Children of about five and up want a robot that feels alive: it travels about the floor under their command, turns on the spot, dances, lights its face, speaks and fires darts. We need an interactive toy humanoid robot with a three-dart launcher on one arm. Its legs must be seen to step, its arms must hold any pose a child gives them, and the launcher must visibly move with every shot. It is used indoors on hard floors and thin carpet, and it will be dropped, leaned on and pulled by the arms.

It obeys a 27 MHz handset that another team designs. It runs on household AA cells (IEC R6, 14.5 × 50.5 mm). Parents change the cells, and children must not be able to reach them without a tool.

We are an ordinary toy company with a toolroom, moulding, decorating, electronics and hand-assembly lines. Local suppliers do blow moulding, die casting, extrusion, presswork, rubber, springs, turning, weaving and woodwork.

| Target | Limit |
|---|---|
| Volume | 100,000 a year |
| Works cost, without handset and box | 14 USD |
| Height | 300 to 380 mm |
| Width, arms down | 310 mm at most |
| Mass with cells | 1.1 kg at most |
| Supply | 6 V, 5 W |
| Top speed on the level | 150 mm/s or more |
| Standing, facing up or down, arms in any pose | 10° slope |
| Arm pose | from hanging to 120° or more |
| Push on a hand, any direction | 20 N without damage |
| Darts | three, fired singly, each under 0.08 J |
| Foreign objects | a round rod of 2 mm or more must not load |
| Battery access | by tool only; the fastener stays with its cover |
| Drop | 850 mm on a hard floor, no cells or sharp pieces loose |

# The design

**1. What the numbers ask for**

I allow 980 g with cells, a weight of 9.6 N. On a 10° slope the weight pulls downhill with 9.6 × sin 10° = 1.7 N. A 20 N push at a claw 165 mm from the shoulder gives 3.3 N m. In a fall I take 170 g, so two 25 g cells in line press on their contact with 0.05 × 170 × 9.81 = 83 N.

**2. Legs that step without leg motors**

True walking needs at least three servos a leg. Six at about 2.50 USD cost 15 USD, more than the whole toy may. Stiff legs on a rolling base are cheapest, but never step. So each foot rolls on a driven and an idle wheel, and hip and knee are free. When one foot drives, the other stands and its leg trails.

A plain hip would tip the sole with the leg: 16° over a 64 mm wheelbase lifts one wheel by 18 mm. A link inside the thigh therefore makes a parallelogram with it and keeps the foot flat. The thigh is 55 mm between axes, so 16° gives a step of 55 × sin 16° = 15 mm. A coil spring, pressed from 19.5 to 15 mm, returns the leg; its force starts at 2.8 N. The steel link rod meets the ends of a slot in the thigh, which stops the stride; it is hardened for that.

Both hips hang on one 4 mm rod through the pelvis. The knee turns on a moulded screw post, which saves a pin.

**3. One small drive in each foot**

A size 130 brushed motor gives about 1 mN m at 9,000 rpm. Four spur stages of 3:1 make 81:1, so the wheel turns at 110 rpm with about 0.05 N m after losses. On a 30 mm tyre that is 173 mm/s and 3.3 N, so the torque of one foot alone is enough for the slope; grip is to be tested.

The last gear is the weak one. At the 0.15 N m peak its teeth carry 0.15 / 0.0075 = 20 N, or 20 / (2.8 × 0.5 × 0.3) = 48 MPa. The motor bridge is held to 0.63 A, which limits them to 0.17 N m at the wheel: 23 N and about 55 MPa. Acetal yields at about 65 MPa, so fatigue from repeated blocking has to be tested, and the gear widened if teeth fail. Three identical compound gears a foot need one mould. They run on 2 mm steel pins in a closed, greased case.

The wheels stand outward, for a track of 144 mm. Skids under toe and heel, 1.5 and 1.2 mm above the floor, catch a tilt. On thin carpet the tyres sink in and the skids may drag; their height has to be settled by trials on it. Both wheels have TPE tyres, so that a standing foot resists slewing. Turning on the spot isn't shown: the idle tyres must scrub sideways while the driven ones push and also hold against that scrub, which on equal grip takes 96 / (96 + 72) = 57% of the weight on the driven ones, with 96 = √(64² + 72²), so the centre of mass has to be worked out.

**4. Arms that click**

Motors here would add two gearboxes. Plain friction changes with grease and wear. So a sprung detent drops into a wheel of 32 notches. Its spring presses with 2.7 N/mm × 4.5 mm = 12 N on 45° flanks at about 15 mm, which holds 0.18 N m even without friction. The launcher arm, about 130 g at 80 mm, needs 0.10 N m.

The arm leaves a 48 mm ball, trapped between the armour's halves with a 12 mm journal behind it. A sideways push presses the notched wheel against the journal's rib, so two braces in each half tie that rib to the inner wall. Stops at −30° and 135° spare the wires.

**5. One motor for three shots**

Three solenoids would triple the actuators. Three fixed bores and a turning cam would fire, but nothing would be seen to move. I turn the bores instead: a drum goes round a fixed cam, whose one lobe frees each catch in turn. A worm (20:1) and a spur pair (54:10) give 108:1 and 83 rpm, so a third of a turn takes about 0.24 s.

The drum has 0.04 N m. Lifting a catch takes about 3.5 N with friction; even at the lobe's full 3.45 mm that is 0.012 N m. A detector switch counts the thirds, and the bridge brakes the motor.

The dart spring has 0.17 N/mm and works from 23 down to 6 mm of compression: ½ × 0.17 × (23² − 6²) = 42 N mm, or 0.042 J before any loss. A cross-shaped slot, 1.05 mm wide, guards each pusher. The largest round rod through its middle is 1.05 × √2 = 1.48 mm. The dart's fluted tail fits the cross.

**6. Cells, sound and wires**

Cells in the feet would lower the centre of mass, but need two doors and two more leads through each moving knee. Four cells lie in the back behind one ribbed door, with a captive M2.5 screw in a brass insert.

The 60 × 50 mm board sits in the chest with the 27 MHz receiver and a wire aerial, whose range is to be tested. A 28 mm speaker fills the back of the head, and two lamps shine through a diffuser and a smoked visor. Two leads go to each foot through hip and knee, and four to the launcher through the journal's 7 mm bore. The battery has a plug of another pitch than the rest, so it can't be swapped. A 1.5 A resettable fuse protects the supply.

**7. Materials and tools at 100,000 a year**

- Shells: injection-moulded ABS, mostly 1.9 mm thick, in halves with draft on the main walls. Volume pays for the moulds, and the moulds give the surface detail free. The shells' screw heads sit in wells at the back, on the legs' inner sides or under the thigh pads; only the pads' own two show at the sides.
- Gears, catches, cam, detents and wheels: moulded acetal, which slides well on steel and, greased, on itself.
- Visor and diffuser: polycarbonate. Darts: polypropylene with soft TPE tips moulded on.
- Pins: cropped steel wire. Contacts: stamped phosphor bronze, nickel plated.
- Bought: three motors of one size, switches, speaker, clips, and 58 tapping screws of one size, 2.6 × 8 mm.

**8. Putting it together**

1. Fill, grease and close the gear cases; stretch the tyres on their wheels and press these on the axles.
2. Build each leg in its inner shin half, close it, and hang both on the hip and link rods. Fit clips and pads.
3. Load the drum with catches, springs and cam; glue on the muzzle; add pushers, their springs and the drum gear, then the gear base.
4. Close each forearm round its elbow, and each armour round its arm and detent.
5. Lay board, legs, head and arms in the torso's front and plug them in. Close the back, which only the battery lead crosses. Put in the cells, fit the door and load the darts.

For service, six screws open the torso. Each thigh pad comes off with one screw and uncovers the hip clip.

**9. Verdict on each target**

| Target | Verdict |
|---|---|
| Volume | not shown: moulding and presswork suit it, but mould cycles and hand assembly, with 58 screws a toy, have to be timed |
| Cost | not costed, so 14 USD stays open until parts, tools and labour are priced; free leg joints, hand-set arms, three equal motors and shared gears serve it |
| Height, width | met: about 340 and 280 mm |
| Mass | met by estimate: 980 g |
| Supply | 6 V met; 5 W when running still to be measured, with darts fired on the move, since the estimate of 0.8 A × 6 V = 4.8 W leaves only 0.2 W; 5 W at starting missed: a sudden start takes 1.3 A × 6 V = 7.8 W, so the controller's program, not in the model yet, must bring the feet up to speed gradually enough to keep the whole toy within 0.83 A × 6 V = 5 W, which makes starts a little slower |
| Speed | met with both feet driven: 173 mm/s; slower while stepping |
| Slope | missed: about 10° facing down with arms level, but only 9° facing up with both arms fully back; estimates to be tested, as is whether the gears' drag keeps the wheels from rolling; leaning back on its heel skids lifts the driven wheels and leaves it free to roll, so on longer feet the idle wheels must sit further back and the toe skids further forward; how far has to be worked out with the legs' play counted in, so that the driven wheels keep enough weight to hold it |
| Arm pose | range met: to 135°; holding any pose missed, with steps of 11.25°: a sprung friction brake must replace the notches, unless the buyer, still to be asked, agrees to steps |
| 20 N push | to be tested; I expect about 30 MPa in the shoulder's rib; a pull on the arms and a child's lean need tests too |
| Darts | met: three, one for each third of a turn, 0.042 J each at most |
| Foreign rod | met for straight rods; sharpened points are to be tested |
| Battery access | met: one captive screw locks the door |
| Drop | to be tested |

Some weak spots stay open, and the first must be cured. The knee's front gap closes as the leg trails and has only the link's shield behind it, so finger trapping must be tested. The thigh's front must reach down inside the shin and slide behind its rim, leaving no gap for a finger at any angle; the shape of both shells has to be worked out for that, with room for the link. Play in the leg linkage lets the body pitch by up to about 3°. The drive has no clutch or encoder: a blocked motor relies on its own 0.3 A resettable fuse, and timed steps will drift. Such a fuse trips at about 0.6 A, hardly below the bridge's 0.63 A, so a surer cut-off must be worked out. A needle thinner than 1.48 mm can still reach a pusher. It has no collar for a catch to hold, but it can be flung out when a finger lets go of it; the instructions must warn against putting in anything but the darts, and a narrower cross must be tried.

To the buyer: two changes of design, the closed knees and the longer feet, are not in the model that follows yet, and they hold up its release, as do the controller's gradual start and your answer on the arms' steps.

design.py (build123d, millimetres) builds the pieces and their assembly, and ends with product, the parts list, where each made piece names the folder of its shop programs. Its other words: bodies: what moves as one, the first standing still; joins: how the copies of a body hold; joints: a tree, each at 0 in the pose drawn; rolls: how it runs on the floor; cables: drawn only; order: each copy with the way it comes from, and how far; show: about six seconds of the product at work; along: threaded on before the wire is fixed; yearly: how many are made in a year; spec: the ratings, loads, sizes and flows of such a product; tools: tool points with their payload. Part 1 of 4:

FILE: design.py
"""Radio-controlled toy humanoid with a three-dart launcher. Its left is +x, it faces -y, and it stands on z = 0."""

import math
from bisect import bisect
from functools import cache, reduce
from itertools import accumulate

from build123d import *
from build123d.topology.shape_core import SkipClean


SkipClean.clean = False  # lofted skins keep their faces as they are cut

# ---------------------------------------------------------------- mouldings and screws
WALL, RIB, GAP = 1.9, 1.4, 0.15
RUN, SNUG = 0.12, 0.04  # play of a greased pivot, and of a pin in its seat
DRAFT, CORE_DRAFT, SKIN_DRAFT, END_DRAFT = 0.9, 0.55, 3, 1  # round pins, flat cores, and a loft's sides and ends
SCREW_D, SCREW_L, SCREW_HEAD = 2.6, 8, 4.9
PILOT, CLEAR_HOLE, BOSS_D = 2.06, 2.9, 5.2
WELL_D, WELL_POST, WELL_FLOOR, WELL_SOCKET = 5.6, 8.2, 1.8, 1
PEG_D = 3
FAIRING = 40  # passes that draw a loft to its sections

# ---------------------------------------------------------------- gears and motors; all teeth and shafts run greased
MODULE, PINION, GEAR, WORM_GEAR = 0.5, 10, 30, 20
SHIFT, ADDENDUM, BACKLASH = 0.3, 0.9, 0.05
CENTRES = MODULE * (PINION + GEAR) / 2
GEAR_FACE, PINION_FACE, PINION_L, STAGE, HUB_D = 2.8, 3.5, 5, 3.3, 4
SHAFT_D, SHAFT_RUN, SHAFT_SEAT, SHAFT_PRESS = 2, 2.1, 2.04, 1.98  # every pressed hub sits on a knurl, drawn plain
SHAFT_CHAMFER = 0.25
MOTOR_D, MOTOR_FLATS, MOTOR_L, MOTOR_SHAFT = 20.1, 15.1, 25, 9.4  # size 130, to the FA-130 outline
MOTOR_NOSE, MOTOR_REAR, MOTOR_TAIL, MOTOR_PLAY = 6.15, 27.3, 28.6, 0.06  # the rear boss and the shaft end behind the face

# ---------------------------------------------------------------- legs: x outward from the seam, y from the hip axis
LEG_X, LEG_Y = 50, -4
SOLE_Z, KNEE_Z, HIP_Z = 3.8, 113, 168
STRIDE = 16
# z, front, back, outward, inward, y of the widest line, fullness in front, fullness behind
SHIN_ROWS = [(8, -24, 49, 39.5, 28.5, 15, 0.6, 0.72), (30, -26, 48, 39.5, 29, 15, 0.6, 0.72), (50, -24.5, 47, 40, 29, 15, 0.6, 0.7), (62, -22, 46, 39.5, 28.5, 15, 0.6, 0.68),
             (72, -21.5, 42, 36, 27.5, 12, 0.62, 0.66), (82, -23, 34, 30, 27, 6, 0.66, 0.66), (92, -27.5, 22.5, 24, 26.5, -2, 0.72, 0.7), (102.5, -33, 15, 24, 27, -6, 0.76, 0.75)]
SHIN_TOP = (110, -30, 13, 22, 25, -6, 0.76, 0.75)
FOOT_ROWS = [(9, -55, 30, 39.6, 28.8, -9, 0.66, 0.6), (26, -55.5, 30, 39.4, 28.6, -11, 0.66, 0.6), (35, -51.5, 24, 37, 26, -14, 0.66, 0.58), (43, -43.5, 16, 32.5, 21.5, -15, 0.64, 0.55),
             (49, -35.5, 10, 26.5, 15.5, -15, 0.62, 0.55), (53.5, -24, 4, 16, 7, -12, 0.6, 0.55)]
# The toe cap and the rim round the sole are one body, which stands out from the foot and is cut to its edge as seen from the side.
CAP_ROWS = [(SOLE_Z, -64, 54.5, 46.7, 35.3, -10, 0.68, 0.88), (18, -64, 54.5, 46.7, 35.3, -10, 0.68, 0.88), (26, -63, 50, 46.3, 35.2, -10, 0.65, 0.8), (34, -60, 40, 43, 32, -13, 0.63, 0.7),
            (41, -54.4, 30, 37.6, 26.6, -16, 0.62, 0.6), (46.5, -46.8, 20, 30.5, 19.5, -18, 0.6, 0.55), (50, -38, 10, 21, 11, -18, 0.6, 0.55)]
CAP_EDGE = [(-75, 0), (60, 0), (60, 18.5), (45, 18.5, 4), (37, 14.8, 4), (-15, 14.8, 2.5), (-19.5, 27, 6), (-35.5, 27.8, 5), (-42, 42, 25), (-42.5, 56), (-75, 56)]
TOE_BEVEL = [(2, -60.6, 80, 47.3, 36.1, -1, 0.7, 0.9), (52, -69.5, 80, 58, 46.8, -1, 0.7, 0.9)]
TOE_INNER = 0.07  # the toe is so much less full on its inner side
INSTEP_PLATE, INSTEP_STEP = [(-75, 10), (20, 10), (20, 27), (-13, 28, 5), (-17.5, 39, 6), (-24, 41.5, 5), (-28, 52, 8), (-27, 60), (-75, 60)], 1.4
FOOT_WALL, SOLE_T = 1.6, 1.4
TOE_SLOT_X, TOE_SLOT_Z, TOE_SLOT = [4 + 14 * (k - 1.5) for k in range(4)], (24, 37.5), (4.6, 0.7)  # its width and depth
DISC_GROOVE = (0.9, 0.6)  # width and depth
ANKLE_Y, ANKLE_Z, ANKLE_FACE = 15, 42, {1: 43.6, -1: 31.8}
KNEE_R, KNEE_FACE, KNEE_FORK = 12.2, {1: 25.5, -1: 31}, {1: 15, -1: 20}
INSTEP, INSTEP_WIDTH = [(-14, 46), (-30, 46), (-29.5, 63, 7), (-14, 63)], {1: 14, -1: 8}
TOE_SKID, SKID_R = (-56, 1.5), 4  # y, and height above the floor
HEEL_SKID = (48.5, 1.2)  # it stops a fall backward
KNEE_SEAT, KNEE_COLLAR = 17, 11.4  # the knee screw's post is the knee's pin
# y, z, seat beyond the seam, depth of the pilot
SHIN_SCREWS = [(-53, 13.5, 14, 12), (-23.5, 56.5, 3, 8.5), (41, 25, 8, 12), (0, KNEE_Z, KNEE_SEAT, 6.8)]
THIGH_ROWS = [(124, -30, 14, 21.5, 31, -5, 0.74, 0.75), (143, -27, 19, 17.5, 31, -2, 0.72, 0.75), (160, -23, 20, 13, 29, 0, 0.72, 0.75), (174, -17, 17, 9, 27, 0, 0.72, 0.75),
              (181, -10.5, 11, 6, 24, 0, 0.72, 0.75), (183.5, -5, 6, 4, 18, 0, 0.72, 0.75)]
THIGH_FOOT = (118, -28, 11.5, 19.5, 28.5, -5, 0.74, 0.75)
THIGH_FLAT, THIGH_NOTCH = 19.5, 149.5
THIGH_SCREWS = [(7, 147, 7, 10), (-2, 154, 7, 10)]  # under the pad
PAD_CENTRE, PAD_LEAN, PAD_HEIGHT = (8, 0, 155), 18, 10.2
PAD_FOOT, PAD_FACE = (-15.2, 15.2, -27.6, 25.5, 12), (-11, 11, -22, 20, 9)
PAD_SCREW, PAD_SEAT = (0, 141.5), 16.4
PAD_PEGS = [(-7.5, 148.5), (7, 156)]
HIP_ROD_D, LINK_ROD_D, LINK_ROD_L, LINK_PIN_L, LINK_PIN_X = 4, 4, 86, 40, -3.5
CLIP_SEAT, CLIP_T, CLIP_GROOVE = 7, 0.6, 3.2  # DIN 6799
LINK_OFFSET, LINK_FACE, LINK_X, LINK_ARM_Z = (-12, -12), -13.5, -12, 125.5
LINK_W, LINK_T, LINK_RIB, LINK_EYE_END = 7.4, 3.2, (2.6, 8), 6  # a T section between two eyes
KNEE_SPRING_FOOT, KNEE_SPRING_LEAN, KNEE_SPRING_L = (5, 132), 34, 15
HIP_LEAD, PLUG_WAY = (4, 176), (6.6, 5.3)  # the window passes a JST PHR-2 plug

# ---------------------------------------------------------------- foot drive: z along the axle, x along the row of shafts
AXLE_Y, WHEEL_D, WHEEL_X, WHEEL_W, RIM_D = -34, 30, 16, 13, 25
IDLER_Y, IDLER_D, IDLER_RIM_D, IDLER_AXLE = 30, 20, 16, (-21, 55)
TYRE_STRETCH, TYRE_KEYS, TYRE_KEY = 0.03, 6, (3, 1)  # keys on each side; their width and depth
DRIVE_RISE, AXLE_L = 25, 46
COVER_T, CASE_DEPTH, CASE_R, FIRST_GEAR = 1.6, 15.2, 8.1, -4.9
SHAFT_END, GEAR_SHAFT_L = -18.2, 18
CASE_EARS, EAR_SINK = [(16, 12.8), (16, -12.8), (52.5, 0)], 0.5
CASE_PEGS = [(31, 11.5), (31, -11.5)]

# ---------------------------------------------------------------- torso
# z, half width, front, back, fullness in front, fullness behind
CHEST_ROWS = [(199, 36, 31, 22, 0.85, 0.75), (208, 37, 33, 23.5, 0.85, 0.75), (214, 39, 40, 26, 0.74, 0.78), (226, 47, 42.5, 28.5, 0.66, 0.8), (234, 57, 43.5, 29.5, 0.6, 0.82),
              (250, 59, 44, 30, 0.6, 0.85), (267, 56, 42, 29, 0.6, 0.85)]
COLLAR = (281, 37, 15, 15, 0.8, 0.85)
RIBCAGE = [([(0, 209), (19, 210), (28.5, 215), (35.5, 227), (41, 239), (66, 247.5), (66, 190)], 1.2), ([(0, 207.5), (21, 208.3), (31, 213.5), (38.5, 223), (44, 230.5), (65, 236.5), (65, 191)], 2)]  # two steps
SHOULDER_SEAT, SEAT_LEAN = (46.3, 262), 7.4
HEAD_Z, HEAD_WELL = 269, [(26.6, 269), (34, 288)]
BELT_ROWS = [(190, 39.5, 34, 24, 0.9, 0.8), (197, 45, 37.5, 26.5, 0.86, 0.8)]
BELT_LIPS = [(184.3, 31, 30, 21, 0.95, 0.85), (206, 40.3, 34.5, 24.5, 0.86, 0.8)]
BELT_FRONT = [(0, 160), (8, 163), (21, 177.8), (40.3, 191), (37.6, 205.4), (21, 200), (14, 203.5)]
BELT_REBATE, BELT_GUSSET = [(19.6, 175), (21.5, 181.5), (42, 194.8), (44, 188)], [(27, [(19, 202), (19, 210), (24, 210), (29, 202)]), (35.5, [(20, 202.5), (20, 204), (24, 204), (26, 202.5)])]
BELT_PLAN = [(42, 4), (41, -30.5), (21, -40), (17, -42.5)]
BELT_SLOTS, BELT_SLOT = (25, 29, 33), ((0, 190.5), (-3.5, 198), 1.7)
BUCKLE, BUCKLE_T = [(0, 167.5, 1), (8.5, 173, 6), (16.4, 185, 1), (10, 196, 2)], 1.8
BUCKLE_PEGS = [(-7, 187), (7, 187)]
# depth from the seam, half width, z of the keel, z of the flank
PELVIS = {1: [(0, 30, 142, 150), (23, 29.6, 143, 151), (36.5, 25.6, 149, 157)], -1: [(0, 30, 142, 150), (14, 29.7, 142.6, 150.6), (23, 26, 146, 155)]}
PELVIS_KEEL, PELVIS_TOP, CROTCH_FRONT, KEEL_STRIP = 9, 187, 40, 0.9
CHEST_PLATE, PLATE_T = [(18, 211.5, 12), (26, 216, 6), (33, 229, 1), (27, 235.5, 1), (27, 265.5, 1)], 1.6
PLATE_PEGS = [(-20, 250), (20, 250), (0, 217)]
PLATE_TRIANGLE = [(0, 251.5, 0.6), (11, 260.5, 0.4)]
PLATE_SLOTS = [((17.5, 257.5), (23, 263)), ((21, 217), (16.5, 223))]
TORSO_SCREWS = [(x * way, z, seat, 14) for way in (1, -1) for x, z, seat in ((35.7, 269.5, 9), (38.5, 234, 12), (20.6, 184, 19))]
NECK, ARMOUR_NECK, ARMOUR_NECK_Z = (9, 8), (10, 9), 258  # half sizes of the keyed necks
PELVIS_PAD = (26, 150, 172.5)  # inner face, foot and top of the thick wall that bears the two rods
AERIAL_SCREW, AERIAL_BOSS = (-14, 196), 30
BOARD, BOARD_T, BOARD_Y, BOARD_Z = (60, 50), 1.6, -18, 239  # it lies in the front half, with its sockets facing aft and its x to the robot's right
BOARD_HOLES = [(u * 25.5, v * 20.5) for u in (-1, 1) for v in (-1, 1)]
PLUGS = {"battery": (-15, -20.5), "left foot": (1, -20.5), "right foot": (12, -20.5), "launcher": (12, 20.5), "eyes": (-10, 20.5), "speaker": (1, 20.5), "aerial": (-27.5, 14)}  # first pin
PLUG_PITCH, BATTERY_PITCH = 2, 2.5  # JST PH, and JST XH for the battery alone
SWITCH_AT, SWITCH_Y, SWITCH_HOLES, SWITCH_TRAVEL = (26.5, 244), 18.5, 19, 3

# ---------------------------------------------------------------- battery bay for four AA cells (IEC R6)
SPINE, SPINE_Y = [(8, 144.6), (18.8, 152.6), (18.8, 268.6)], 25
BAY, BAY_FLOOR = (-15, 15, 153.6, 260), 9.5
CELL_D, CELL_L, CELL_X, CELL_Y = 14.3, 50.3, 7.45, 17.1
DOOR, DOOR_T, DOOR_RIM, DOOR_FLOOR = [(7, 145.2, 2), (17.3, 153.4, 2), (17.3, 262.8, 2)], 2.4, 5, 1.6
HOOK_W, HOOK_L, HOOK_Y = 20, 2.8, 21.3
DOOR_SCREW, DOOR_THREAD, DOOR_SCREW_L, DOOR_WAIST = 149.8, 2.5, 6, (1.9, 2.6)  # a captive screw: a DIN 6799 clip on its waist keeps it in the door
DOOR_CLIP, INSERT_D, INSERT_L, INSERT_SINK = (4.5, 0.5), 3.5, 4, 0.8
CONTACT_T, CONTACT_W, CONTACT_LOW, CONTACT_HIGH = 0.4, 13, -7.5, {True: 7.7, False: 4.1}  # with a tag and without: the door's hook passes the bridge
DIMPLE_D, DIMPLE_H = 3, 0.95  # its flat top, and its height above the plate
CELL_SPRING_L = BAY[3] - BAY[2] - 2 * CELL_L - 2 * CONTACT_T - DIMPLE_H  # it presses with 3 to 6 N on cells of 49.2 to 50.5 mm
TAG_W, TAG_L = 3, 6

# ---------------------------------------------------------------- head
HEAD_ROWS = [(HEAD_Z + GAP, 25, 32, 16, 0.68, 0.85), (279, 26.3, 32.5, 17, 0.7, 0.85), (298, 26, 30.5, 16.5, 0.72, 0.85), (306.5, 24.5, 25, 14, 0.75, 0.85), (310.5, 19, 18, 10, 0.75, 0.8), (312, 11, 10, 5, 0.7, 0.7)]
VISOR, VISOR_SEAT, VISOR_PROUD = [(20.5, 278.5, 5), (21, 306.5, 1), (16, 306, 2), (8, 300.5, 3)], 0.9, 0.8
VISOR_BACK = [(-23.4, 275), (-22.4, 293, 30), (-20.2, 302, 8), (-15.5, 308), (0, 308), (0, 275)]  # blunts the side edges
EAR, EAR_DEPTH = [(16, 274.4), (30, 283.5, 1.5), (30, 299.5, 1.5), (16, 307.2)], {1: 15, -1: 4}
JAW, JAW_DEPTH = [(10, 267), (14, 275.6, 1.5), (30, 278.6), (30, 267)], 0.7
CHIN_SLOTS = [(5, 275.4), (3.5, 272.6)]
HEAD_SCREWS = [(x * way, z, 10, 11) for way in (1, -1) for x, z in ((17, 277.2), (14.5, 302.5))]
SPEAKER_Z, SPEAKER_Y, SPEAKER_D, SPEAKER_T = 289, 12.6, 28, 4.5
GRILLE_D, GRILLE_PITCH, GRILLE_RINGS = 2.2, 3.7, 3
EYE_Z, EYE_Y, EYE_BOARD, EYE_SCREW, EYE_BOARD_T = 290.5, -9, (43, 13), 18, 1.2
EYE_LAMPS, EYE_PADS = (-7.5, 7.5), [(-1.8, -3), (1.8, -3)]
DIFFUSER, DIFFUSER_T = (14.4, 6, 13), 1.2  # half width, half height, depth

# ---------------------------------------------------------------- shoulder armour
ARMOUR_FOOT, ARMOUR_LEAN = (50, 229), 14.5
# across the rim, lower end, upper end, half depth, place of the crown
ARMOUR_ROWS = [(-23, 14, 85, 25, 50), (-9, 4, 105, 35.5, 52), (-3, 1.5, 112, 39, 52), (2, 1.5, 113, 40, 52), (14, 6.5, 109.5, 39.5, 52), (27, 14, 102, 32.5, 54), (39, 30, 89, 23, 58)]
ARMOUR_CHEEK, ARMOUR_BAND, BAND_HEIGHT, BAND_START = [(51.2, 220), (55, 345)], (-3.8, 0.8), 0.8, 11
ARMOUR_BOSS = [(GAP, 26, 35, 18), (17, 25, 55, 31)]  # out from the torso, reach below and above the neck, half depth
ARMOUR_SCREWS = [(79, 321, 11, 12), (60.3, 239.5, 8, 10), (62.5, 296, 20, 13)]
SHOULDER, FACE_LEAN, RING = (85, 258.8), 25, (20.7, 26, 1.8)  # the axis stands square to the rim, and meets the outer face here
PANEL, PANEL_T = [(57.8, 248.6, 1.6), (72, 254.5, 1), (100, 311, 1), (91.5, 328, 25), (80.5, 341.5, 0.5)], 1.3
PANEL_BACK = [(-13, 323), (-10, 330, 8), (-7.4, 334, 8), (-2, 339), (0, 323)]  # blunts the upper edge
PANEL_CREST = 2  # the panel's tip stands above the shell
PANEL_PEGS = [(74, 268), (87, 308)]

# ---------------------------------------------------------------- shoulder joint, with detent, notches and guides greased; depths run inward from the socket's face
JOURNAL_END_D, JOURNAL_BORE, JOURNAL_SQUARE, JOURNAL_L = 12, 7, 15, 18.5
NOTCHES, NOTCH_R, NOTCH_DEPTH, LUG, LUG_R = 32, 16, 1.4, 30, 20.5
WHEEL_DEPTH, LUG_T, NOTCH_W, STOP_T = 15.1, 3.2, 5.6, 3.2
DETENT_DEPTH, DETENT_BACK, DETENT_GUIDE = WHEEL_DEPTH - LUG_T - NOTCH_W / 2, 25, 3.1
BRACES, BRACE_DEPTH = [(13, 13), (-13, -22.5)], 45  # heights above the axis, at the bearing's rib and at this depth; the lead runs between the two
ARM_RANGE = (-30, 135)  # it ends before the launcher's inner fin meets the armour

# ---------------------------------------------------------------- arms; hand 1 is the left; each forearm has z up its axis from the cuff's end
BALL_R, BALL_SINK, ARM_ROOT, ROOT_LEAN = 24, 11.9, 18.4, 7.5  # the tube leaves the ball so far from its centre
BALL_BACK = (6.8, 4.8)  # its depth in the middle and at the rim
ELBOW, SPLAY, FOREARM_L = {1: (24.6, -17.3), -1: (27.6, -18.5)}, {1: 7, -1: -2.5}, 91  # out along the shoulder's axis, and above it
# out from the straight line to the elbow, half width, set-back of the seam, depth in front, depth behind
ARM_ROWS = [(0, 14.6, 0, 14.3, 15.2), (2.4, 14, 5.5, 14.4, 18.6), (2.5, 14, 11, 14.8, 20.2), (0, 14.2, 15.5, 15.5, 16)]
ARM_GROOVE, ARM_GROOVE_SIZE = [(4.5, -1), (22, -6, 22), (29.5, -24)], (2, 0.6)  # its width and depth
ARM_SCREW, ARM_WALL_SLANT = (17, -7.5, 7), 1.5
ELBOW_SQUARE, ELBOW_FLANGE, ELBOW_BORE = 17, 13.2, 11
RAISED = {1: 360 / NOTCHES, -1: 720 / NOTCHES}  # the first and the second notch
FOREARM = [(0, -0.9), (24.4, 0, 2), (24.6, 15), (24.8, 24), (33, 52, 58), (23.2, 77), (21.5, 86, 11), (15.4, 90.8), (0, 91.2)]
# each sleeve: its turned outline, and its edge as seen from the front
SLEEVES = [([(0, 16), (25, 16.5), (34.8, 53, 90), (24.6, 84), (0, 84.5)], [(-36, 24), (-22, 31.5), (-0.7, 42), (4, 64.5), (38, 92.5), (38, 10), (-36, 10)]),
           ([(0, 13.6), (26.8, 14.2, 1), (35.2, 45, 125), (30.2, 76), (0, 76.5)], [(-36, 19), (-18, 28), (6.7, 40.3), (10.4, 57), (40, 81), (40, 10), (-36, 10)])]
SLEEVE_PAD, PAD_PROUD, PAD_GROOVE = [(22.2, 31, 0.8), (23.9, 55, 0.8), (40, 62.5), (40, 20)], 0.7, (1.3, 0.7)
FOREARM_GROOVES, CUFF_RIVET = [(29.6, 46), (29.4, 58.5)], (8, 26.8, 9)  # radius and z; z, reach and radius of the dome
CLAW_X, RIVET_FOOT = 2.5, 35  # each dome starts so far above its equator
FOREARM_SCREWS = [(CLAW_X, 8.5, 9, 11), (-13, 68, 8, 10), (13, 68, 8, 10)]
PALM = [(-13, 15), (8, 15), (8, 0), (9.2, -11, 20), (7.8, -26.2, 1), (-4.8, -25.8, 1), (-6, -19, 6), (-11, -13.5, 3), (-16, -9, 2), (-13, -2)]
FINGER = [(6, -24), (2.8, -37, 14), (-5, -43.6, 3), (-13.5, -45.6, 3), (-30, -44.8, 2), (-32.2, -41.6, 1.5), (-26, -38.3, 6), (-13, -37.9, 2), (-5, -32.7, 6), (-3.6, -24)]
THUMB = [[(-14.5, -7, 1), (-8.5, -13.5, 1), (-18, -21.5, 1), (-25, -16.5, 1)], [(-25.3, -17.2, 3), (-17.3, -18.2, 3), (-17, -25, 3), (-26.3, -24.6, 3)],
         [(-25.7, -23, 1), (-18.5, -23, 1), (-16.5, -29, 3), (-20.5, -37.5, 1.8), (-25.2, -28.5, 3)]]
HAND_W, FINGER_STEPS, THUMB_W, KNUCKLE = 15, (0, -0.5, 0, 0.5), (13, 14, 12.5), (-6.5, -39)
KNUCKLE_SCOOP = (1.9, -43.8, 12)
PALM_CORE = [(-11, 1.5), (6, 1.5), (6.6, -11), (5.6, -23.5), (-2.8, -23.5), (-4.2, -17.5), (-11, -10.5)]
FINGER_CORE = [(3.6, -25.5), (0.9, -35), (-3.3, -37.7), (-6.4, -41.5), (-13.6, -43.4), (-27, -43), (-27, -40.3), (-12.4, -39.9), (-3.1, -33.8), (-1.6, -25.5)]
THUMB_POCKETS = [[(-14.6, -9.3), (-11.2, -13.2), (-17.2, -18), (-22.3, -16)], [(-23.9, -23.4, 1.8), (-19.1, -23.4, 1.8), (-19.1, -19.4, 1.8), (-23.9, -19.4, 1.8)],
                 [(-23.9, -25.8, 0.6), (-19.3, -25.8, 0.6), (-18.2, -29, 2), (-20.5, -34.5, 0.6), (-23.6, -28.3, 2)]]
LAUNCHER = [(0, -0.9), (22.6, 0, 1.5), (24, 18), (27.6, 25, 5), (30.2, 46, 120), (27.8, 74, 14), (22, 84.5, 14), (15.4, 90.8), (0, 91.2)]
LAUNCHER_WALL, LAUNCHER_WINDOW, LAUNCHER_RIVET = 2.3, (9, 24.2, 28, 64, 2), (10.5, 24.7, 5.3)
FIN, FIN_W = [(15, -0.5), (20, -1.6), (20.3, -22, 0.6), (23.8, -21, 0.8), (28.4, 2, 40), (29.6, 20, 3), (34, 28, 3), (33, 52, 60), (29.4, 77, 6), (20, 85), (15, 85)], 8.8
FIN_ROOM = [(12, 1.7), (26.2, 2), (27.7, 20.6), (31.9, 28.6), (30.9, 52), (27.5, 75.5), (20.5, 81.5), (12, 82)]
FIN_POCKET = [(18, -2), (25.4, -2.2), (22.8, -15), (18, -15.2)]
LAUNCHER_SCREWS = [(-18.5, 31, 4, 10), (18.5, 31, 4, 10), (10.5, 77.3, 5, 10)]
FIN_PEGS, FIN_PEG_L = [(-23.3, -6), (23.3, -6)], 2  # they line up the side fins' halves, and one takes the gate

# ---------------------------------------------------------------- launcher: a drum of three bores turns round a fixed cam; the catches lie along x, from the axis outward
MUZZLE_D, MUZZLE_STEP, MUZZLE_FACE, NOZZLE_D, NOZZLE_END = 32, (13.2, -4.5), -7, 7.4, -12
BORES, BORE_R, BORE_D, LEAD_IN = (330, 210, 90), 8, 4.35, 0.9  # in the order of firing
DART_D, DART_HEAD, DART_L, DART_TIP, DART_NECK = 4, 7, 70, 10.5, 2.6
DRUM_PLAY, DRUM_FLANGE, DRUM_PEG_R, DRUM_SCREW_R = 0.25, (19.4, 2.4), 16.2, 8
DECK, PLATE_Z, PLATE_R, STROKE, TUBE_BORE, TUBE_TOP = 3.6, (7, 8.6), 20.2, 17, 6.2, 38
GUARD_Z, GUARD_SLOT, GUARD_MOUTH = (8.9, 10, 11), 1.05, 2.3  # a cross in each tube's floor passes the dart's tail, but no round thing of 1.5 mm
DART_VANE, DART_POINT = 0.8, 1.6
CAM_R, CAM_NOSE, CAM_LIFT, CAM_WAY, CAM_T = 2.15, 0.9, 1.3, 30, 2.8
CAM_PIVOT_D, CAM_SHAFT_D, CAM_KEY_D, CAM_KEY_FLAT = 2.4, 3.8, 3, 0.85
CATCH_NOSE, CATCH_LIP, CATCH_END, CATCH_W, CATCH_T, PUSHER_T = 2.2, 9.4, 12.4, 6.8, 3.2, 2
NOSE_R, NOSE_ANGLE, CATCH_EAR = 1.2, 57, (10.6, 0.6)  # the ears' start and reach
DRUM_TEETH, DRUM_WEB, SPIGOT_D = 54, 1.8, 6.4
COUNTER_R, COUNTER_LOBE, COUNTER_TOP = 11.2, 12.3, 44.2  # flats and lobes, which stay inside the teeth's roots
BASE_Z, BASE_T, BASE_R, HOOD_R, HOOD_WALL = 44.8, 1.6, 27, 23.4, 1.4
HOOD_POSTS, HOOD_POST_L = [(6, -15), (-9, 13.3)], 8
WORM_WHEEL_WAY, WORM_Z, WORM_D, WORM_L, MOTOR_FACE, LAUNCHER_SHAFT_L = 18, 57.5, 5, 8, 8.6, 28
DETECTOR, DETECTOR_WAY, DETECTOR_NOSE, DETECTOR_TRAVEL = (6, 7, 3.6), 210, 0.9, 1.6

# ---------------------------------------------------------------- coil springs: wire, outer diameter, active coils, free and fitted length
SPRINGS = {"knee": (0.5, 5, 11, 19.5, KNEE_SPRING_L), "detent": (0.7, 5.5, 8, 16.5, 12), "catch": (0.3, 3, 7, 8.5, 6.6), "cell": (0.6, 8, 2.5, 8.5, CELL_SPRING_L),
           "launch": (0.4, 5.4, 12, 31, TUBE_TOP - GUARD_Z[-1] - STROKE - PUSHER_T)}


# ---------------------------------------------------------------- drafted shapes

FRONT = Plane.XZ  # outlines as (x, z); heights run forward
SIDE = Plane.YZ  # outlines as (y, z); heights run to the robot's left
TOP = Plane.XY


def slope(degrees):
    return math.tan(math.radians(degrees))


def polar(radius, degrees):
    return radius * math.cos(math.radians(degrees)), radius * math.sin(math.radians(degrees))


def block(x0, x1, y0, y1, z0, z1):
    return Solid.make_box(abs(x1 - x0), abs(y1 - y0), abs(z1 - z0), Plane((min(x0, x1), min(y0, y1), min(z0, z1))))


def oblong(u0, u1, v0, v1, r=0):
    return [(u0, v0, r), (u1, v0, r), (u1, v1, r), (u0, v1, r)]


def both_sides(points):
    """A symmetric outline from its half on +u."""
    return [*points, *((-p[0], *p[1:]) for p in reversed(points) if p[0])]


def flipped(points, sign=-1):
    return [(sign * p[0], *p[1:]) for p in points]


def slot(a, b, width):
    a, b = Vector(*a), Vector(*b)
    n = (b - a).normalized().cross(Vector(0, 0, 1)) * (width / 2)
    return [(p.X, p.Y, 0.4 * width) for p in (a + n, b + n, b - n, a - n)]


def inset(points, by):
    """The outline moved inward; a point is (u, v) or (u, v, corner radius)."""
    p = [Vector(q[0], q[1]) for q in points]
    turn = math.copysign(1, sum(a.cross(b).Z for a, b in zip(p, p[1:] + p[:1])))
    out = []
    for k, q in enumerate(points):
        a, b = (p[k] - p[k - 1]).normalized(), (p[(k + 1) % len(p)] - p[k]).normalized()
        moved = p[k] + Vector(-a.Y - b.Y, a.X + b.X) * (turn * by / (1 + a.dot(b)))
        radius = q[2] if len(q) > 2 else 0
        out.append((moved.X, moved.Y, radius and max(radius - by * turn * math.copysign(1, a.cross(b).Z), 0.2)))
    return out


def outline(plane, points, height=0):
    p = [plane.from_local_coords((q[0], q[1], height)) for q in points]
    corners = []
    for k, q in enumerate(points):
        a, b = (p[k - 1] - p[k]).normalized(), (p[(k + 1) % len(p)] - p[k]).normalized()
        radius, half = q[2] if len(q) > 2 else 0, math.radians(a.get_angle(b)) / 2
        run = radius / math.tan(half)
        corners.append((p[k] + a * run, p[k] + (a + b).normalized() * (radius / math.sin(half) - radius), p[k] + b * run, radius))
    edges = []
    for this, following in zip(corners, corners[1:] + corners[:1]):
        if this[3]:
            edges.append(Edge.make_three_point_arc(*this[:3]))
        edges.append(Edge.make_line(this[2], following[0]))
    return Wire(edges)


def stack(plane, *levels):
    """A faceted solid through levels (height, outline)."""
    solid = Solid.make_loft([outline(plane, points, height) for height, points in levels], ruled=True)
    return Solid(Shell([Face(f.outer_wire()) if f.geom_type != GeomType.PLANE and f.is_planar else f for f in solid.faces()]))


def prism(plane, points, h0, h1, draft=DRAFT):
    """The outline is true at height h0 and narrows toward h1; with a negative draft it widens."""
    if not draft:
        return Solid.extrude(Face(outline(plane, points, h0)), plane.z_dir * (h1 - h0))
    return stack(plane, (h0, inset(points, 0)), (h1, inset(points, abs(h1 - h0) * slope(draft))))


def rod(plane, u, v, d, h0, h1, draft=DRAFT):
    """A pin, boss or hole: d across at height h0, narrowing toward h1."""
    at = Plane(plane.from_local_coords((u, v, h0)), x_dir=plane.x_dir, z_dir=plane.z_dir * math.copysign(1, h1 - h0))
    length = abs(h1 - h0)
    return Solid.make_cone(d / 2, d / 2 - length * slope(draft), length, at) if draft else Solid.make_cylinder(d / 2, length, at)


def turned(profile, at=TOP, angle=360):
    """Revolved about the z of at, from points (r, z); a list among them is a smooth curve."""
    runs = [[at.from_local_coords((r, 0, z)) for r, z in (p if isinstance(p, list) else [p])] for p in profile]
    edges = []
    for run, following in zip(runs, runs[1:] + runs[:1]):
        if len(run) > 1:
            edges.append(Edge.make_three_point_arc(*run) if len(run) == 3 else Edge.make_spline(run))
        if (run[-1] - following[0]).length > 1e-6:
            edges.append(Edge.make_line(run[-1], following[0]))
    return Solid.revolve(Face(Wire(edges)), angle, Axis(at.origin, at.z_dir))


def axis_at(plane, u, v, height=0, side=1):
    return Plane(plane.from_local_coords((u, v, height)), x_dir=plane.x_dir, z_dir=plane.z_dir * side)


def beyond(plane, side, height=0):
    """All that lies on one side of a parting plane."""
    return prism(plane, oblong(-500, 500, -500, 500), height, side * 500, 0)


def one(shapes):
    """The solids of a boolean's result as one shape."""
    solids = [s for shape in (shapes if isinstance(shapes, list) else [shapes]) for s in shape.solids()]
    return solids[0] if len(solids) == 1 else Compound(solids)


def join(first, *others):
    return one(first.fuse(*others))


def less(first, *others):
    return one(first.cut(*others))


def common(first, second):
    return one(first.intersect(second))


# ---------------------------------------------------------------- lofted skins


def between(rows, v):
    """The row at v, on curves that pass through the given rows and never overshoot them."""
    k = min(max(bisect([r[0] for r in rows], v) - 1, 0), len(rows) - 2)
    step = rows[k + 1][0] - rows[k][0]
    t = min(max((v - rows[k][0]) / step, 0), 1)
    out = [v]
    for i in range(1, len(rows[0])):
        p, q, r = ((rows[j + 1][i] - rows[j][i]) / (rows[j + 1][0] - rows[j][0]) for j in (max(k - 1, 0), k, min(k + 1, len(rows) - 2)))
        m0, m1 = (2 * a * q / (a + q) if a * q > 0 else 0 for a in (p, r))
        out.append((1 + 2 * t) * (1 - t) ** 2 * rows[k][i] + t * t * (3 - 2 * t) * rows[k + 1][i] + step * t * (1 - t) * ((1 - t) * m0 - t * m1))
    return out


def arch(plane, side, a, b, high, crown=0.5, full=(0.55, 0.55), lean=SKIN_DRAFT, drop=0, tilt=0):
    """Half a section, from rim point a over a crown to rim point b. full: 0.55 is an ellipse, 1 nearly square."""
    a, b = (plane.from_local_coords((*p, -side * drop)) for p in (a, b))
    up = (plane.z_dir * side + plane.y_dir * tilt) * (high + drop)
    foot = a + (b - a) * crown
    first, second = ([p, p + up * k + (foot - p).normalized() * min(k * high * slope(lean), 0.25 * (foot - p).length), foot + up + (p - foot) * k] for p, k in zip((a, b), full))
    return [*first, foot + up, *reversed(second)]


def faired(values):
    """The poles of a smooth curve through evenly spaced values."""
    n, poles = len(values) - 1, values
    blends = [[math.comb(n, j) * (i / n) ** j * (1 - i / n) ** (n - j) for j in range(n + 1)] for i in range(n + 1)]
    for _ in range(FAIRING):
        poles = [pole + value - sum(w * p for w, p in zip(blend, poles)) for pole, value, blend in zip(poles, values, blends)]
    return poles


def lofted(*runs, twisted=False):
    """A half body lofted through runs of arches, with a crease from one run to the next. The seam of a single run may be twisted."""
    faces, rim, chords = [], [], []
    for run in runs:
        rails = [list(zip(*(faired(values) for values in zip(*(tuple(a[k]) for a in run))))) for k in range(7)]
        faces += [Face.make_bezier_surface(rails[:4]), Face.make_bezier_surface(rails[3:])]
        rim += [Edge.make_bezier(*rails[0]), Edge.make_bezier(*rails[6])]
    for end in (runs[0][0], runs[-1][-1]):
        chords.append(Edge.make_line(end[0], end[6]))
        faces.append(Face(Wire([Edge.make_bezier(*end[:4]), Edge.make_bezier(*end[3:]), chords[-1]])))
    seam = Face.make_bezier_surface(rails[::6]) if twisted else Face(Wire([*rim[::2], chords[1], *rim[::-2], chords[0]]))
    return Solid(Shell([*faces, seam]))


def half_body(plane, rows, side, wall=0, lips=(None, None), closed=(True, True), count=17):
    """One half of a smooth body on a parting plane. A row: v, u0, u1, height above, height below, u of the crown, fullness at u0, fullness at u1.
    A lip is a row that ends the body in a straight chamfer. With a wall it is the room inside; a negative wall grows the body."""
    high = 3 if side > 0 else 4
    ends = [row[0] + way * (wall / 2 if lip and shut else 0 if lip else wall if shut else -(wall > 0)) for row, way, lip, shut in zip((rows[0], rows[-1]), (1, -1), lips, closed)]
    fine = []
    for k in range(121):
        v = ends[0] + (ends[1] - ends[0]) * k / 120
        near = [(between(rows, v + abs(wall) * math.sin(t)), wall * math.cos(t)) for t in (j * math.pi / 16 for j in range(-7, 8))]
        least, most = (min, max) if wall >= 0 else (max, min)
        fine.append((v, most(r[1] + w for r, w in near), least(r[2] - w for r, w in near), least(r[high] - w for r, w in near), *between(rows, v)[5:]))
    run = [0, *accumulate(math.hypot(b[0] - a[0], (b[1] - a[1]) / 1.5, (b[2] - a[2]) / 1.5) for a, b in zip(fine, fine[1:]))]
    along = [(s, *row) for s, row in zip(run, fine)]
    runs = [[between(along, run[-1] * k / (count - 1))[1:] for k in range(count)]]
    for lip, way, shut in zip(lips, (1, -1), closed):
        if lip:
            rise, side_wall = (wall, 0.6 * wall) if shut else (-0.8 * (wall > 0), wall + 0.3 * (wall > 0))
            row = (lip[0] + way * rise, lip[1] + side_wall, lip[2] - side_wall, lip[high] - side_wall, *lip[5:])
            runs = [[row, runs[0][0]], *runs] if way > 0 else [*runs, [runs[-1][-1], row]]
    v0, v1 = runs[0][0][0], runs[-1][-1][0]

    def section(v, u0, u1, height, crown, *full):
        return arch(plane, side, (u0, v), (u1, v), height, (crown - u0) / (u1 - u0), full, drop=0.5 * (wall > 0), tilt=slope(END_DRAFT) * (v0 + v1 - 2 * v) / (v1 - v0))

    return lofted(*([section(*row) for row in run] for run in runs))


def centred(row, side):
    """A row (z, half width, front, back, fullness in front, fullness behind) of a symmetric body, as half_body takes it."""
    z, half, front, back, *full = row
    return (z, -half, half, front, back, 0, *[full[side < 0]] * 2)


def barrel(profile, wall=0, angle=180):
    """The front half of a body turned about z, from an outline (r, z, corner radius) that starts and ends on the axis."""
    points = [(q[0] if p[0] else 0, *q[1:]) for p, q in zip(profile, inset(profile, wall))]
    return Solid.revolve(Face(outline(FRONT, points)), angle, Axis((0, 0, 0), (0, 0, -1)))


def on_side(shape, side):
    """A front half as it is, or mirrored to the back."""
    return shape if side > 0 else shape.mirror(Plane.XZ)


# ---------------------------------------------------------------- screws between half shells
# A screw is (u, v, seat, pilot depth): the well of the half with the heads reaches past the seam to a short boss in the other.


def pilot(plane, u, v, mouth, depth):
    return rod(plane, u, v, PILOT, mouth - math.copysign(0.1, depth), mouth + depth)


def screw_posts(plane, screws, side, heads, draft=DRAFT):
    if side == heads:
        return [rod(plane, u, v, WELL_POST, -side * (seat + WELL_SOCKET), side * 70, -draft) for u, v, seat, _ in screws]
    return [rod(plane, u, v, BOSS_D, side * seat, side * 70, -draft) for u, v, seat, _ in screws]


def screw_stubs(plane, screws, heads, draft=DRAFT):
    return [rod(plane, u, v, WELL_POST, -heads * (seat + WELL_SOCKET), 0, -draft) for u, v, seat, _ in screws]


def screw_holes(plane, screws, side, heads):
    if side != heads:
        return [pilot(plane, u, v, side * seat, side * depth) for u, v, seat, depth in screws]
    socket, mouth = BOSS_D / 2 + 0.1, WELL_D / 2 + 90 * slope(DRAFT)
    well = [(0, -2), (socket + 0.3, -2), (socket, 0), (CLEAR_HOLE / 2, 0), (CLEAR_HOLE / 2, WELL_FLOOR), (WELL_D / 2, WELL_FLOOR), (mouth, 90 + WELL_FLOOR), (0, 90 + WELL_FLOOR)]
    return [turned(well, axis_at(plane, u, v, -side * seat, side)) for u, v, seat, _ in screws]


def screw_places(plane, screws, heads):
    return [Location(axis_at(plane, u, v, heads * (WELL_FLOOR - seat), heads)) for u, v, seat, _ in screws]


def rib(plane, a, b, side, top=0, thick=RIB):
    """A rib from a to b that rises from a shell's wall to the height top."""
    return prism(plane, [p[:2] for p in slot(a, b, thick)], side * (top or -1), side * 60, -CORE_DRAFT)


# ---------------------------------------------------------------- shin and foot

DRIVE = Plane((0, AXLE_Y, WHEEL_D / 2), x_dir=(0, *polar(1, DRIVE_RISE)), z_dir=(1, 0, 0))
LINK_LOW, LINK_HIGH = ((LINK_OFFSET[0], z + LINK_OFFSET[1]) for z in (KNEE_Z, HIP_Z))
WHEEL_WINDOWS = [(AXLE_Y, 14.8), (IDLER_Y, 11.1)]  # middle and half length: they clear the tyres as stretched on their rims


def on_drive(u, v):
    p = DRIVE.from_local_coords((u, v, 0))
    return p.Y, p.Z


def grooved(profile, at):
    """A turned disc with a level groove across its rim."""
    (wide, deep), (_, foot, shoulder, edge, *_) = DISC_GROOVE, profile
    floor = [(edge[0] - deep / 2, edge[1] - deep), (shoulder[0] - deep, shoulder[1] - deep / 2), (foot[0] - deep, -1)]
    band = prism(at, oblong(-30, 30, -wide / 2, wide / 2), 0, 50, 0)
    return less(turned(profile, at), less(band, turned([(0, edge[1] - deep), *floor, (0, -1)], at)))


def foot_body(rows, side, wall=0, **more):
    return half_body(SIDE, [(*row, front - TOE_INNER * (side < 0), back) for *row, front, back in rows], side, wall, **more)


def toe_cap(side, wall=0):
    sole = (SOLE_Z - (FOOT_WALL - SOLE_T) * bool(wall), *CAP_ROWS[0][1:])
    bevelled_toe = common(foot_body([sole, *CAP_ROWS[1:]], side, wall), foot_body(TOE_BEVEL, side, wall, closed=(False, False), count=2))
    return common(bevelled_toe, prism(SIDE, inset(CAP_EDGE, wall), -side, side * 50, 1))


@cache
def shin_skin(side):
    face, knee, (wide, deep) = ANKLE_FACE[side], KNEE_FACE[side], TOE_SLOT
    slots = [less(prism(FRONT, oblong(x - wide / 2, x + wide / 2, *TOE_SLOT_Z, 0.45 * wide), 40, 70, 0), foot_body(CAP_ROWS, side, deep)) for x in TOE_SLOT_X if x * side > 0]
    plate = common(foot_body(FOOT_ROWS, side, -INSTEP_STEP), prism(SIDE, INSTEP_PLATE, -side, side * 50, 1))
    ankle = grooved([(0, 0), (21.5, 0), (20.5, face - 7), (14.5, face), (10.5, face), (9.3, face - 2), (0, face - 2)], axis_at(SIDE, ANKLE_Y, ANKLE_Z, 0, side))
    disc = grooved([(0, 0), (KNEE_R + 0.3, 0), (KNEE_R - 0.1, knee - 3), (9, knee), (6.5, knee), (6, knee - 0.6), (0, knee - 0.6)], axis_at(SIDE, 0, KNEE_Z, 0, side))
    shin = half_body(SIDE, SHIN_ROWS, side, lips=(None, SHIN_TOP))
    foot = join(join(foot_body(FOOT_ROWS, side), plate), less(toe_cap(side), *slots))
    skids = [rod(SIDE, y, lift + SKID_R, 2 * SKID_R, 0, side * 2.5, 3) for y, lift in (TOE_SKID, HEEL_SKID)]
    return join(join(foot, shin), ankle, disc, prism(SIDE, INSTEP, 0, side * INSTEP_WIDTH[side], 2), *skids)


@cache
def shin_room(side, thin=0):
    wall, face = WALL - thin, ANKLE_FACE[side]
    shin = half_body(SIDE, SHIN_ROWS, side, wall, (None, SHIN_TOP), (True, False))
    ankle = turned([(0, -0.5), (21.5 - wall, -0.5), (20.5 - wall, face - 7 - wall / 2), (15 - wall / 2, face - 2 - wall), (0, face - 2 - wall)], axis_at(SIDE, ANKLE_Y, ANKLE_Z, 0, side))
    disc = rod(SIDE, 0, KNEE_Z, 2 * (KNEE_R - wall), -side * 0.5, side * (KNEE_FACE[side] - 0.6 - wall), 1)
    fork = rod(SIDE, 0, KNEE_Z, 2 * KNEE_R + 3 + thin, -side * 0.5, side * (KNEE_FORK[side] + thin), SKIN_DRAFT)
    instep = prism(SIDE, inset(INSTEP, wall), -side * 0.5, side * (INSTEP_WIDTH[side] - wall), 2)
    foot = join(foot_body(FOOT_ROWS, side, FOOT_WALL - thin, closed=(False, True)), toe_cap(side, FOOT_WALL - thin))
    return join(join(foot, shin), ankle, disc, fork, instep)


def wheel_windows():
    return [prism(SIDE, oblong(y - half, y + half, 0, SOLE_Z + 4), -1, WHEEL_X + WHEEL_W + 1, SKIN_DRAFT) for y, half in WHEEL_WINDOWS]


def window_tongue(y, half):
    """It closes a wheel window of the outer half up to the wheel."""
    ends = [(x, half - 0.25 - x * slope(SKIN_DRAFT), x * slope(CORE_DRAFT)) for x in (0, WHEEL_X - 1)]
    return stack(SIDE, *((x, oblong(y - w, y + w, SOLE_Z + lean, SOLE_Z + SOLE_T - lean)) for x, w, lean in ends))

@cache
def shin_half(side):
    """The outer (1) or inner (-1) half of the left shin and foot."""
    motor_end = on_drive(4 * CENTRES, 0)
    axle_boss, axle_end = (WHEEL_X + WHEEL_W - 0.6, sum(IDLER_AXLE)) if side > 0 else (IDLER_AXLE[0] + 5, IDLER_AXLE[0])
    eye_boss, fork = LINK_EYE_END + 0.2 if side > 0 else LINK_FACE - 0.2, KNEE_FORK[side] + 0.1
    posts = [*screw_posts(SIDE, SHIN_SCREWS, side, -1), rod(SIDE, IDLER_Y, IDLER_D / 2, 5, axle_boss, side * 60, -DRAFT), rod(SIDE, *LINK_LOW, LINK_ROD_D + 4, eye_boss, side * 60, -DRAFT)]
    holes = [*screw_holes(SIDE, SHIN_SCREWS, side, -1), rod(SIDE, IDLER_Y, IDLER_D / 2, SHAFT_RUN + 0.15, axle_boss - side, axle_end + side * 0.3, CORE_DRAFT),
             rod(SIDE, *LINK_LOW, LINK_ROD_D + SNUG, LINK_PIN_X + side * (LINK_PIN_L / 2 + 0.2), eye_boss - side * 0.1, -CORE_DRAFT)]
    # Webs in the knee's disc carry its pin right beside the thigh's lug
    webs = [rib(SIDE, (-u, KNEE_Z - v), (u, KNEE_Z + v), side, fork + 0.3) for u, v in ((0, KNEE_R + 1), (KNEE_R, 0))]
    if side > 0:
        collar = rod(SIDE, 0, KNEE_Z, KNEE_COLLAR, fork, 60, -DRAFT)
        posts += [less(join(collar, *webs), rod(SIDE, 0, KNEE_Z, WELL_POST + 0.2, fork - 0.1, 61, CORE_DRAFT)),
                  rib(SIDE, (motor_end[0] - 5, motor_end[1]), (motor_end[0] + 5, motor_end[1]), side, MOTOR_REAR + GAP)]
        holes += [*wheel_windows(), rod(SIDE, *motor_end, SHAFT_D + 1.5, MOTOR_REAR, MOTOR_TAIL + 1, 0), rod(SIDE, *LINK_LOW, LINK_ROD_D - 0.6, eye_boss, KNEE_FACE[side] - 3.5, CORE_DRAFT)]
    else:
        posts += [*webs, rib(SIDE, LINK_LOW, (LINK_LOW[0], LINK_LOW[1] - 14), side, 0.3 - eye_boss)]
        for ear in CASE_EARS:
            posts.append(rod(SIDE, *on_drive(*ear), BOSS_D, -2 * COVER_T, -60, -DRAFT))
            holes.append(pilot(SIDE, *on_drive(*ear), -2 * COVER_T, -16))
    with BuildPart() as shell:
        add(shin_skin(side))
        add(less(shin_room(side), *posts), mode=Mode.SUBTRACT)
        if side < 0:
            add(screw_stubs(SIDE, SHIN_SCREWS, -1))
            add([window_tongue(*window) for window in WHEEL_WINDOWS])
        add(holes, mode=Mode.SUBTRACT)
    return shell.part


def make_left_shin_outer():
    return shin_half(1)


def make_left_shin_inner():
    return shin_half(-1)


def make_right_shin_outer():
    return mirror(shin_half(1), Plane.YZ)


def make_right_shin_inner():
    return mirror(shin_half(-1), Plane.YZ)


# ---------------------------------------------------------------- thigh and the link inside it

KNEE_SPRING = Plane((LINK_X, *KNEE_SPRING_FOOT), x_dir=(1, 0, 0), z_dir=(0, *polar(1, 90 + KNEE_SPRING_LEAN)))
PAD_PLANE = Plane(PAD_CENTRE, x_dir=(0, 1, 0), z_dir=(polar(1, PAD_LEAN)[0], 0, polar(1, PAD_LEAN)[1]))


def by_knee_spring(across, along):
    p = KNEE_SPRING.from_local_coords((0, -across, along))
    return p.Y, p.Z


def thigh_body(side, wall=0):
    return half_body(SIDE, THIGH_ROWS, side, wall, (THIGH_FOOT, None), (False, True))


@cache
def thigh_form(side, wall=0):
    """The thigh's skin, or with a wall its room."""
    lug = rod(SIDE, 0, KNEE_Z, 2 * (KNEE_R - wall), -side * 0.5 * bool(wall), side * 40, DRAFT)
    cuts = [rod(SIDE, 0, KNEE_Z, 2 * (KNEE_R + 0.6 + wall), side * (KNEE_FORK[side] - 0.4 - wall), side * 50, -DRAFT)]
    if side > 0:
        cuts += [rod(SIDE, *at, across + 2 * wall, seat - wall, 30, -2) for at, across, seat in (((0, HIP_Z - 2), 13, CLIP_SEAT), (PAD_SCREW, WELL_POST + 0.5, PAD_SEAT))]
    else:
        notch = prism(FRONT, inset([(-THIGH_FLAT, THIGH_NOTCH), (-THIGH_FLAT, 200), (-40, 200), (-40, THIGH_NOTCH - 12)], -wall), -50, 50, 0)
        cuts.append(join(notch, notch.rotate(Axis((0, 0, HIP_Z), (1, 0, 0)), -STRIDE)))
    return less(join(thigh_body(side, wall), lug), *cuts)


def link_slot():
    """The link's rod meets the ends of this slot at both ends of the stride."""
    start = Vector(*LINK_HIGH)
    end = Vector(0, HIP_Z) + Vector(*LINK_OFFSET).rotate(Axis.Z, -STRIDE)
    reach = (end - start).normalized() * (LINK_ROD_D / 2 + 0.02)
    return prism(SIDE, slot(start - reach, end + reach, LINK_ROD_D + 0.4), WALL - THIGH_FLAT + 0.1, -THIGH_FLAT - 1, 0)


def link_way():
    """The inner lug is open in front, behind the shield, so that the link runs straight."""
    back = LINK_OFFSET[0] + LINK_W / 2 + 1.3
    return prism(SIDE, oblong(-KNEE_R - 1, back, KNEE_Z - KNEE_R, THIGH_FOOT[0] + 2), 0.5, 0.4 + WALL - KNEE_FORK[-1], SKIN_DRAFT)


@cache
def thigh_half(side):
    posts, holes = screw_posts(SIDE, THIGH_SCREWS, side, 1), screw_holes(SIDE, THIGH_SCREWS, side, 1)
    lug = side * (KNEE_FORK[side] - 0.4 - WALL * (side > 0))
    knee_pin = WELL_POST + 2 * (KNEE_SEAT + WELL_SOCKET - lug) * slope(DRAFT)
    posts.append(rod(SIDE, 0, HIP_Z, HIP_ROD_D + 3.4, 1 if side > 0 else -13, side * 40, -DRAFT))
    holes += [rod(SIDE, 0, HIP_Z, HIP_ROD_D + 3 * RUN, 0 if side > 0 else -12, side * 21), rod(SIDE, 0, KNEE_Z, knee_pin + RUN, 0, side * 30, 0)]
    if side > 0:
        posts.append(rod(SIDE, *PAD_SCREW, BOSS_D, PAD_SEAT - SCREW_L - 0.6, 40, -DRAFT))
        holes += [pilot(SIDE, *PAD_SCREW, PAD_SEAT, 0.8 - SCREW_L), *(rod(SIDE, y, z, PEG_D + 0.1, 2, 30, 0) for y, z in PAD_PEGS)]
    else:
        seat = [by_knee_spring(u, KNEE_SPRING_L + v) for u, v in both_sides([(2.8, 0), (2.8, -1.8), (4.1, -1.8), (4.1, RIB)])]
        (y, z), (wide, high), back, under = HIP_LEAD, PLUG_WAY, LINK_OFFSET[0] + LINK_W / 2 + 0.2 + RIB / 2, LINK_ARM_Z - 0.2 - RIB / 2
        # Two ribs hold the link against its spring, with its eye before the slot, until the rod is in
        nest = [rib(SIDE, *ends, side, -LINK_FACE - LINK_T) for ends in (((back, LINK_HIGH[1] - 4), (back, LINK_HIGH[1] + 2)), ((-1, under), (5, under)))]
        posts += [prism(SIDE, seat, LINK_X + 3.2, -40, -CORE_DRAFT), *nest]
        holes += [link_slot(), link_way(), prism(SIDE, oblong(y - wide / 2, y + wide / 2, z - high / 2, z + high / 2, 0.6), -14, -30, 0)]
    with BuildPart() as shell:
        add(thigh_form(side))
        add(less(thigh_form(side, WALL), *posts), mode=Mode.SUBTRACT)
        if side > 0:
            add(screw_stubs(SIDE, THIGH_SCREWS, 1))
        add(holes, mode=Mode.SUBTRACT)
    return shell.part


def make_left_thigh_outer():
    return thigh_half(1)


def make_left_thigh_inner():
    return thigh_half(-1)


def make_right_thigh_outer():
    return mirror(thigh_half(1), Plane.YZ)


def make_right_thigh_inner():
    return mirror(thigh_half(-1), Plane.YZ)


def pad_form(wall=0):
    return stack(PAD_PLANE, (-4 - wall, inset(oblong(*PAD_FOOT), wall)), (PAD_HEIGHT - wall, inset(oblong(*PAD_FACE), 0.7 * wall)))


@cache
def make_left_thigh_pad():
    """It covers the hip's clip and the thigh's screws, and comes off with one screw."""
    pegs = [rod(SIDE, y, z, PEG_D - 0.1, 0, 40, 0) for y, z in PAD_PEGS]
    with BuildPart() as pad:
        add(common(pad_form(), beyond(SIDE, 1, 2)))
        add(less(pad_form(1.6), *pegs), mode=Mode.SUBTRACT)
        add(less(thigh_body(1, -0.08), *pegs), mode=Mode.SUBTRACT)
        add(thigh_body(1, WALL + 1), mode=Mode.SUBTRACT)
        add(common(rod(SIDE, *PAD_SCREW, WELL_POST, PAD_SEAT, 30, -DRAFT), pad_form(0.8)))
        add([rod(SIDE, *PAD_SCREW, CLEAR_HOLE, PAD_SEAT, 30, 0), rod(SIDE, *PAD_SCREW, WELL_D, PAD_SEAT + WELL_FLOOR, 30, -DRAFT)], mode=Mode.SUBTRACT)
    return pad.part


def make_right_thigh_pad():
    return mirror(make_left_thigh_pad(), Plane.YZ)


@cache
def make_left_leg_link():
    """With the thigh it forms a parallelogram that keeps the foot flat; its shield fills the knee's gap."""
    face, (y, low), high, half = LINK_FACE, LINK_LOW, LINK_HIGH[1], LINK_W / 2 - 0.1
    rod_end, (rib_w, rib_h) = LINK_ROD_L / 2 - LEG_X, LINK_RIB
    seat, peg = ([by_knee_spring(*p) for p in points] for points in (((3.4, 0), (-3.4, 0)), both_sides([(1.4, 0), (1.2, 3)])))
    bar = [(y + half, low), (y + half, LINK_ARM_Z, 2), (8.6, LINK_ARM_Z, 2), *sorted(seat, reverse=True), (y + half, LINK_ARM_Z + 6, 2), (y + half, high), (y - half, high),
           (y - half, 128, 4), (y - 7.8, 122.4), (y - 7.8, low + 5.6), (y - half, low + 2)]
    shield = oblong(y - 8.7, y - 6.9, low + 5, 123)
    mouth = turned([(0, -0.1), (LINK_ROD_D / 2 + 0.8, -0.1), (LINK_ROD_D / 2, 0.7), (0, 0.7)], axis_at(SIDE, y, high, face))
    with BuildPart() as link:
        add([prism(SIDE, bar, face, face + LINK_T, CORE_DRAFT), prism(SIDE, oblong(y - rib_w / 2, y + rib_w / 2, low, high), face, face + rib_h - 0.3, CORE_DRAFT)])
        add([prism(SIDE, [by_knee_spring(0, -1), *peg], face, 2 * LINK_X - face, 0), prism(SIDE, shield, face, 10.4, CORE_DRAFT), prism(SIDE, shield, face, -16, CORE_DRAFT)])
        add([rod(SIDE, y, low, LINK_W, face, LINK_EYE_END), rod(SIDE, y, high, LINK_W, face, face + rib_h)])
        add([rod(SIDE, y, low, LINK_ROD_D + RUN, face, LINK_EYE_END + 0.1, -CORE_DRAFT), rod(SIDE, y, high, LINK_ROD_D + RUN - SNUG, rod_end + 0.3, face, -CORE_DRAFT), mouth], mode=Mode.SUBTRACT)
    return link.part


def make_right_leg_link():
    return mirror(make_left_leg_link(), Plane.YZ)


def shaft(diameter, length):
    with BuildPart() as pin:
        Cylinder(diameter / 2, length, align=(Align.CENTER, Align.CENTER, Align.MIN))
        chamfer(pin.edges().filter_by(GeomType.CIRCLE), SHAFT_CHAMFER)
    return pin.part


def make_link_pin():
    return shaft(LINK_ROD_D, LINK_PIN_L)


def make_link_rod():
    """Hardened, since its ends also stop the stride."""
    return shaft(LINK_ROD_D, LINK_ROD_L)


HIP_ROD_END = LEG_X + CLIP_SEAT + 2.2
HIP_GROOVE = LEG_X + CLIP_SEAT + 0.15


def make_hip_rod():
    """Grooves for DIN 6799 clips of 3.2."""
    r = HIP_ROD_D / 2
    end = [(r, HIP_GROOVE), (CLIP_GROOVE / 2, HIP_GROOVE), (CLIP_GROOVE / 2, HIP_GROOVE + CLIP_T + 0.05), (r, HIP_GROOVE + CLIP_T + 0.05), (r, HIP_ROD_END - 0.4), (r - 0.4, HIP_ROD_END), (0, HIP_ROD_END)]
    with BuildPart() as pin:
        add(turned([*((u, -v) for u, v in reversed(end)), *end]))
    return pin.part


# ---------------------------------------------------------------- gears, wheels and the foot's gear case


def involute(teeth, z0, z1, shift=0, backlash=BACKLASH):
    """A toothed disc of 20 degrees pressure angle, with a tooth on +x."""
    pitch, pressure = MODULE * teeth / 2, math.radians(20)
    base, tip, root = pitch * math.cos(pressure), pitch + MODULE * (ADDENDUM + shift), pitch - MODULE * (1.25 - shift)
    start = max(base, root)

    def point(radius, tooth, way):
        roll = math.acos(base / max(radius, base))
        half = (math.pi / 2 + 2 * shift * math.tan(pressure)) / teeth - backlash / (2 * pitch) + math.tan(pressure) - pressure - math.tan(roll) + roll
        return Vector(*polar(radius, 360 * tooth / teeth + way * math.degrees(half)), z0)

    edges = []
    for k in range(teeth):
        edges += [Edge.make_three_point_arc(*(point(r, k, way) for r in (start, 0.6 * start + 0.4 * tip, tip))) for way in (-1, 1)]
        edges += [Edge.make_line(point(tip, k, -1), point(tip, k, 1)), Edge.make_line(point(root, k, 1), point(root, k + 1, -1))]
        if root < start:
            edges += [Edge.make_line(point(root, k, way), point(start, k, way)) for way in (-1, 1)]
    return Solid.extrude(Face(Wire(edges)), (0, 0, z1 - z0))


def meshed(phase, teeth, other, way):
    """The turn of a gear of other teeth that lies toward way from a gear which is turned by phase."""
    return way + 180 + 180 / other - (phase - way) * teeth / other
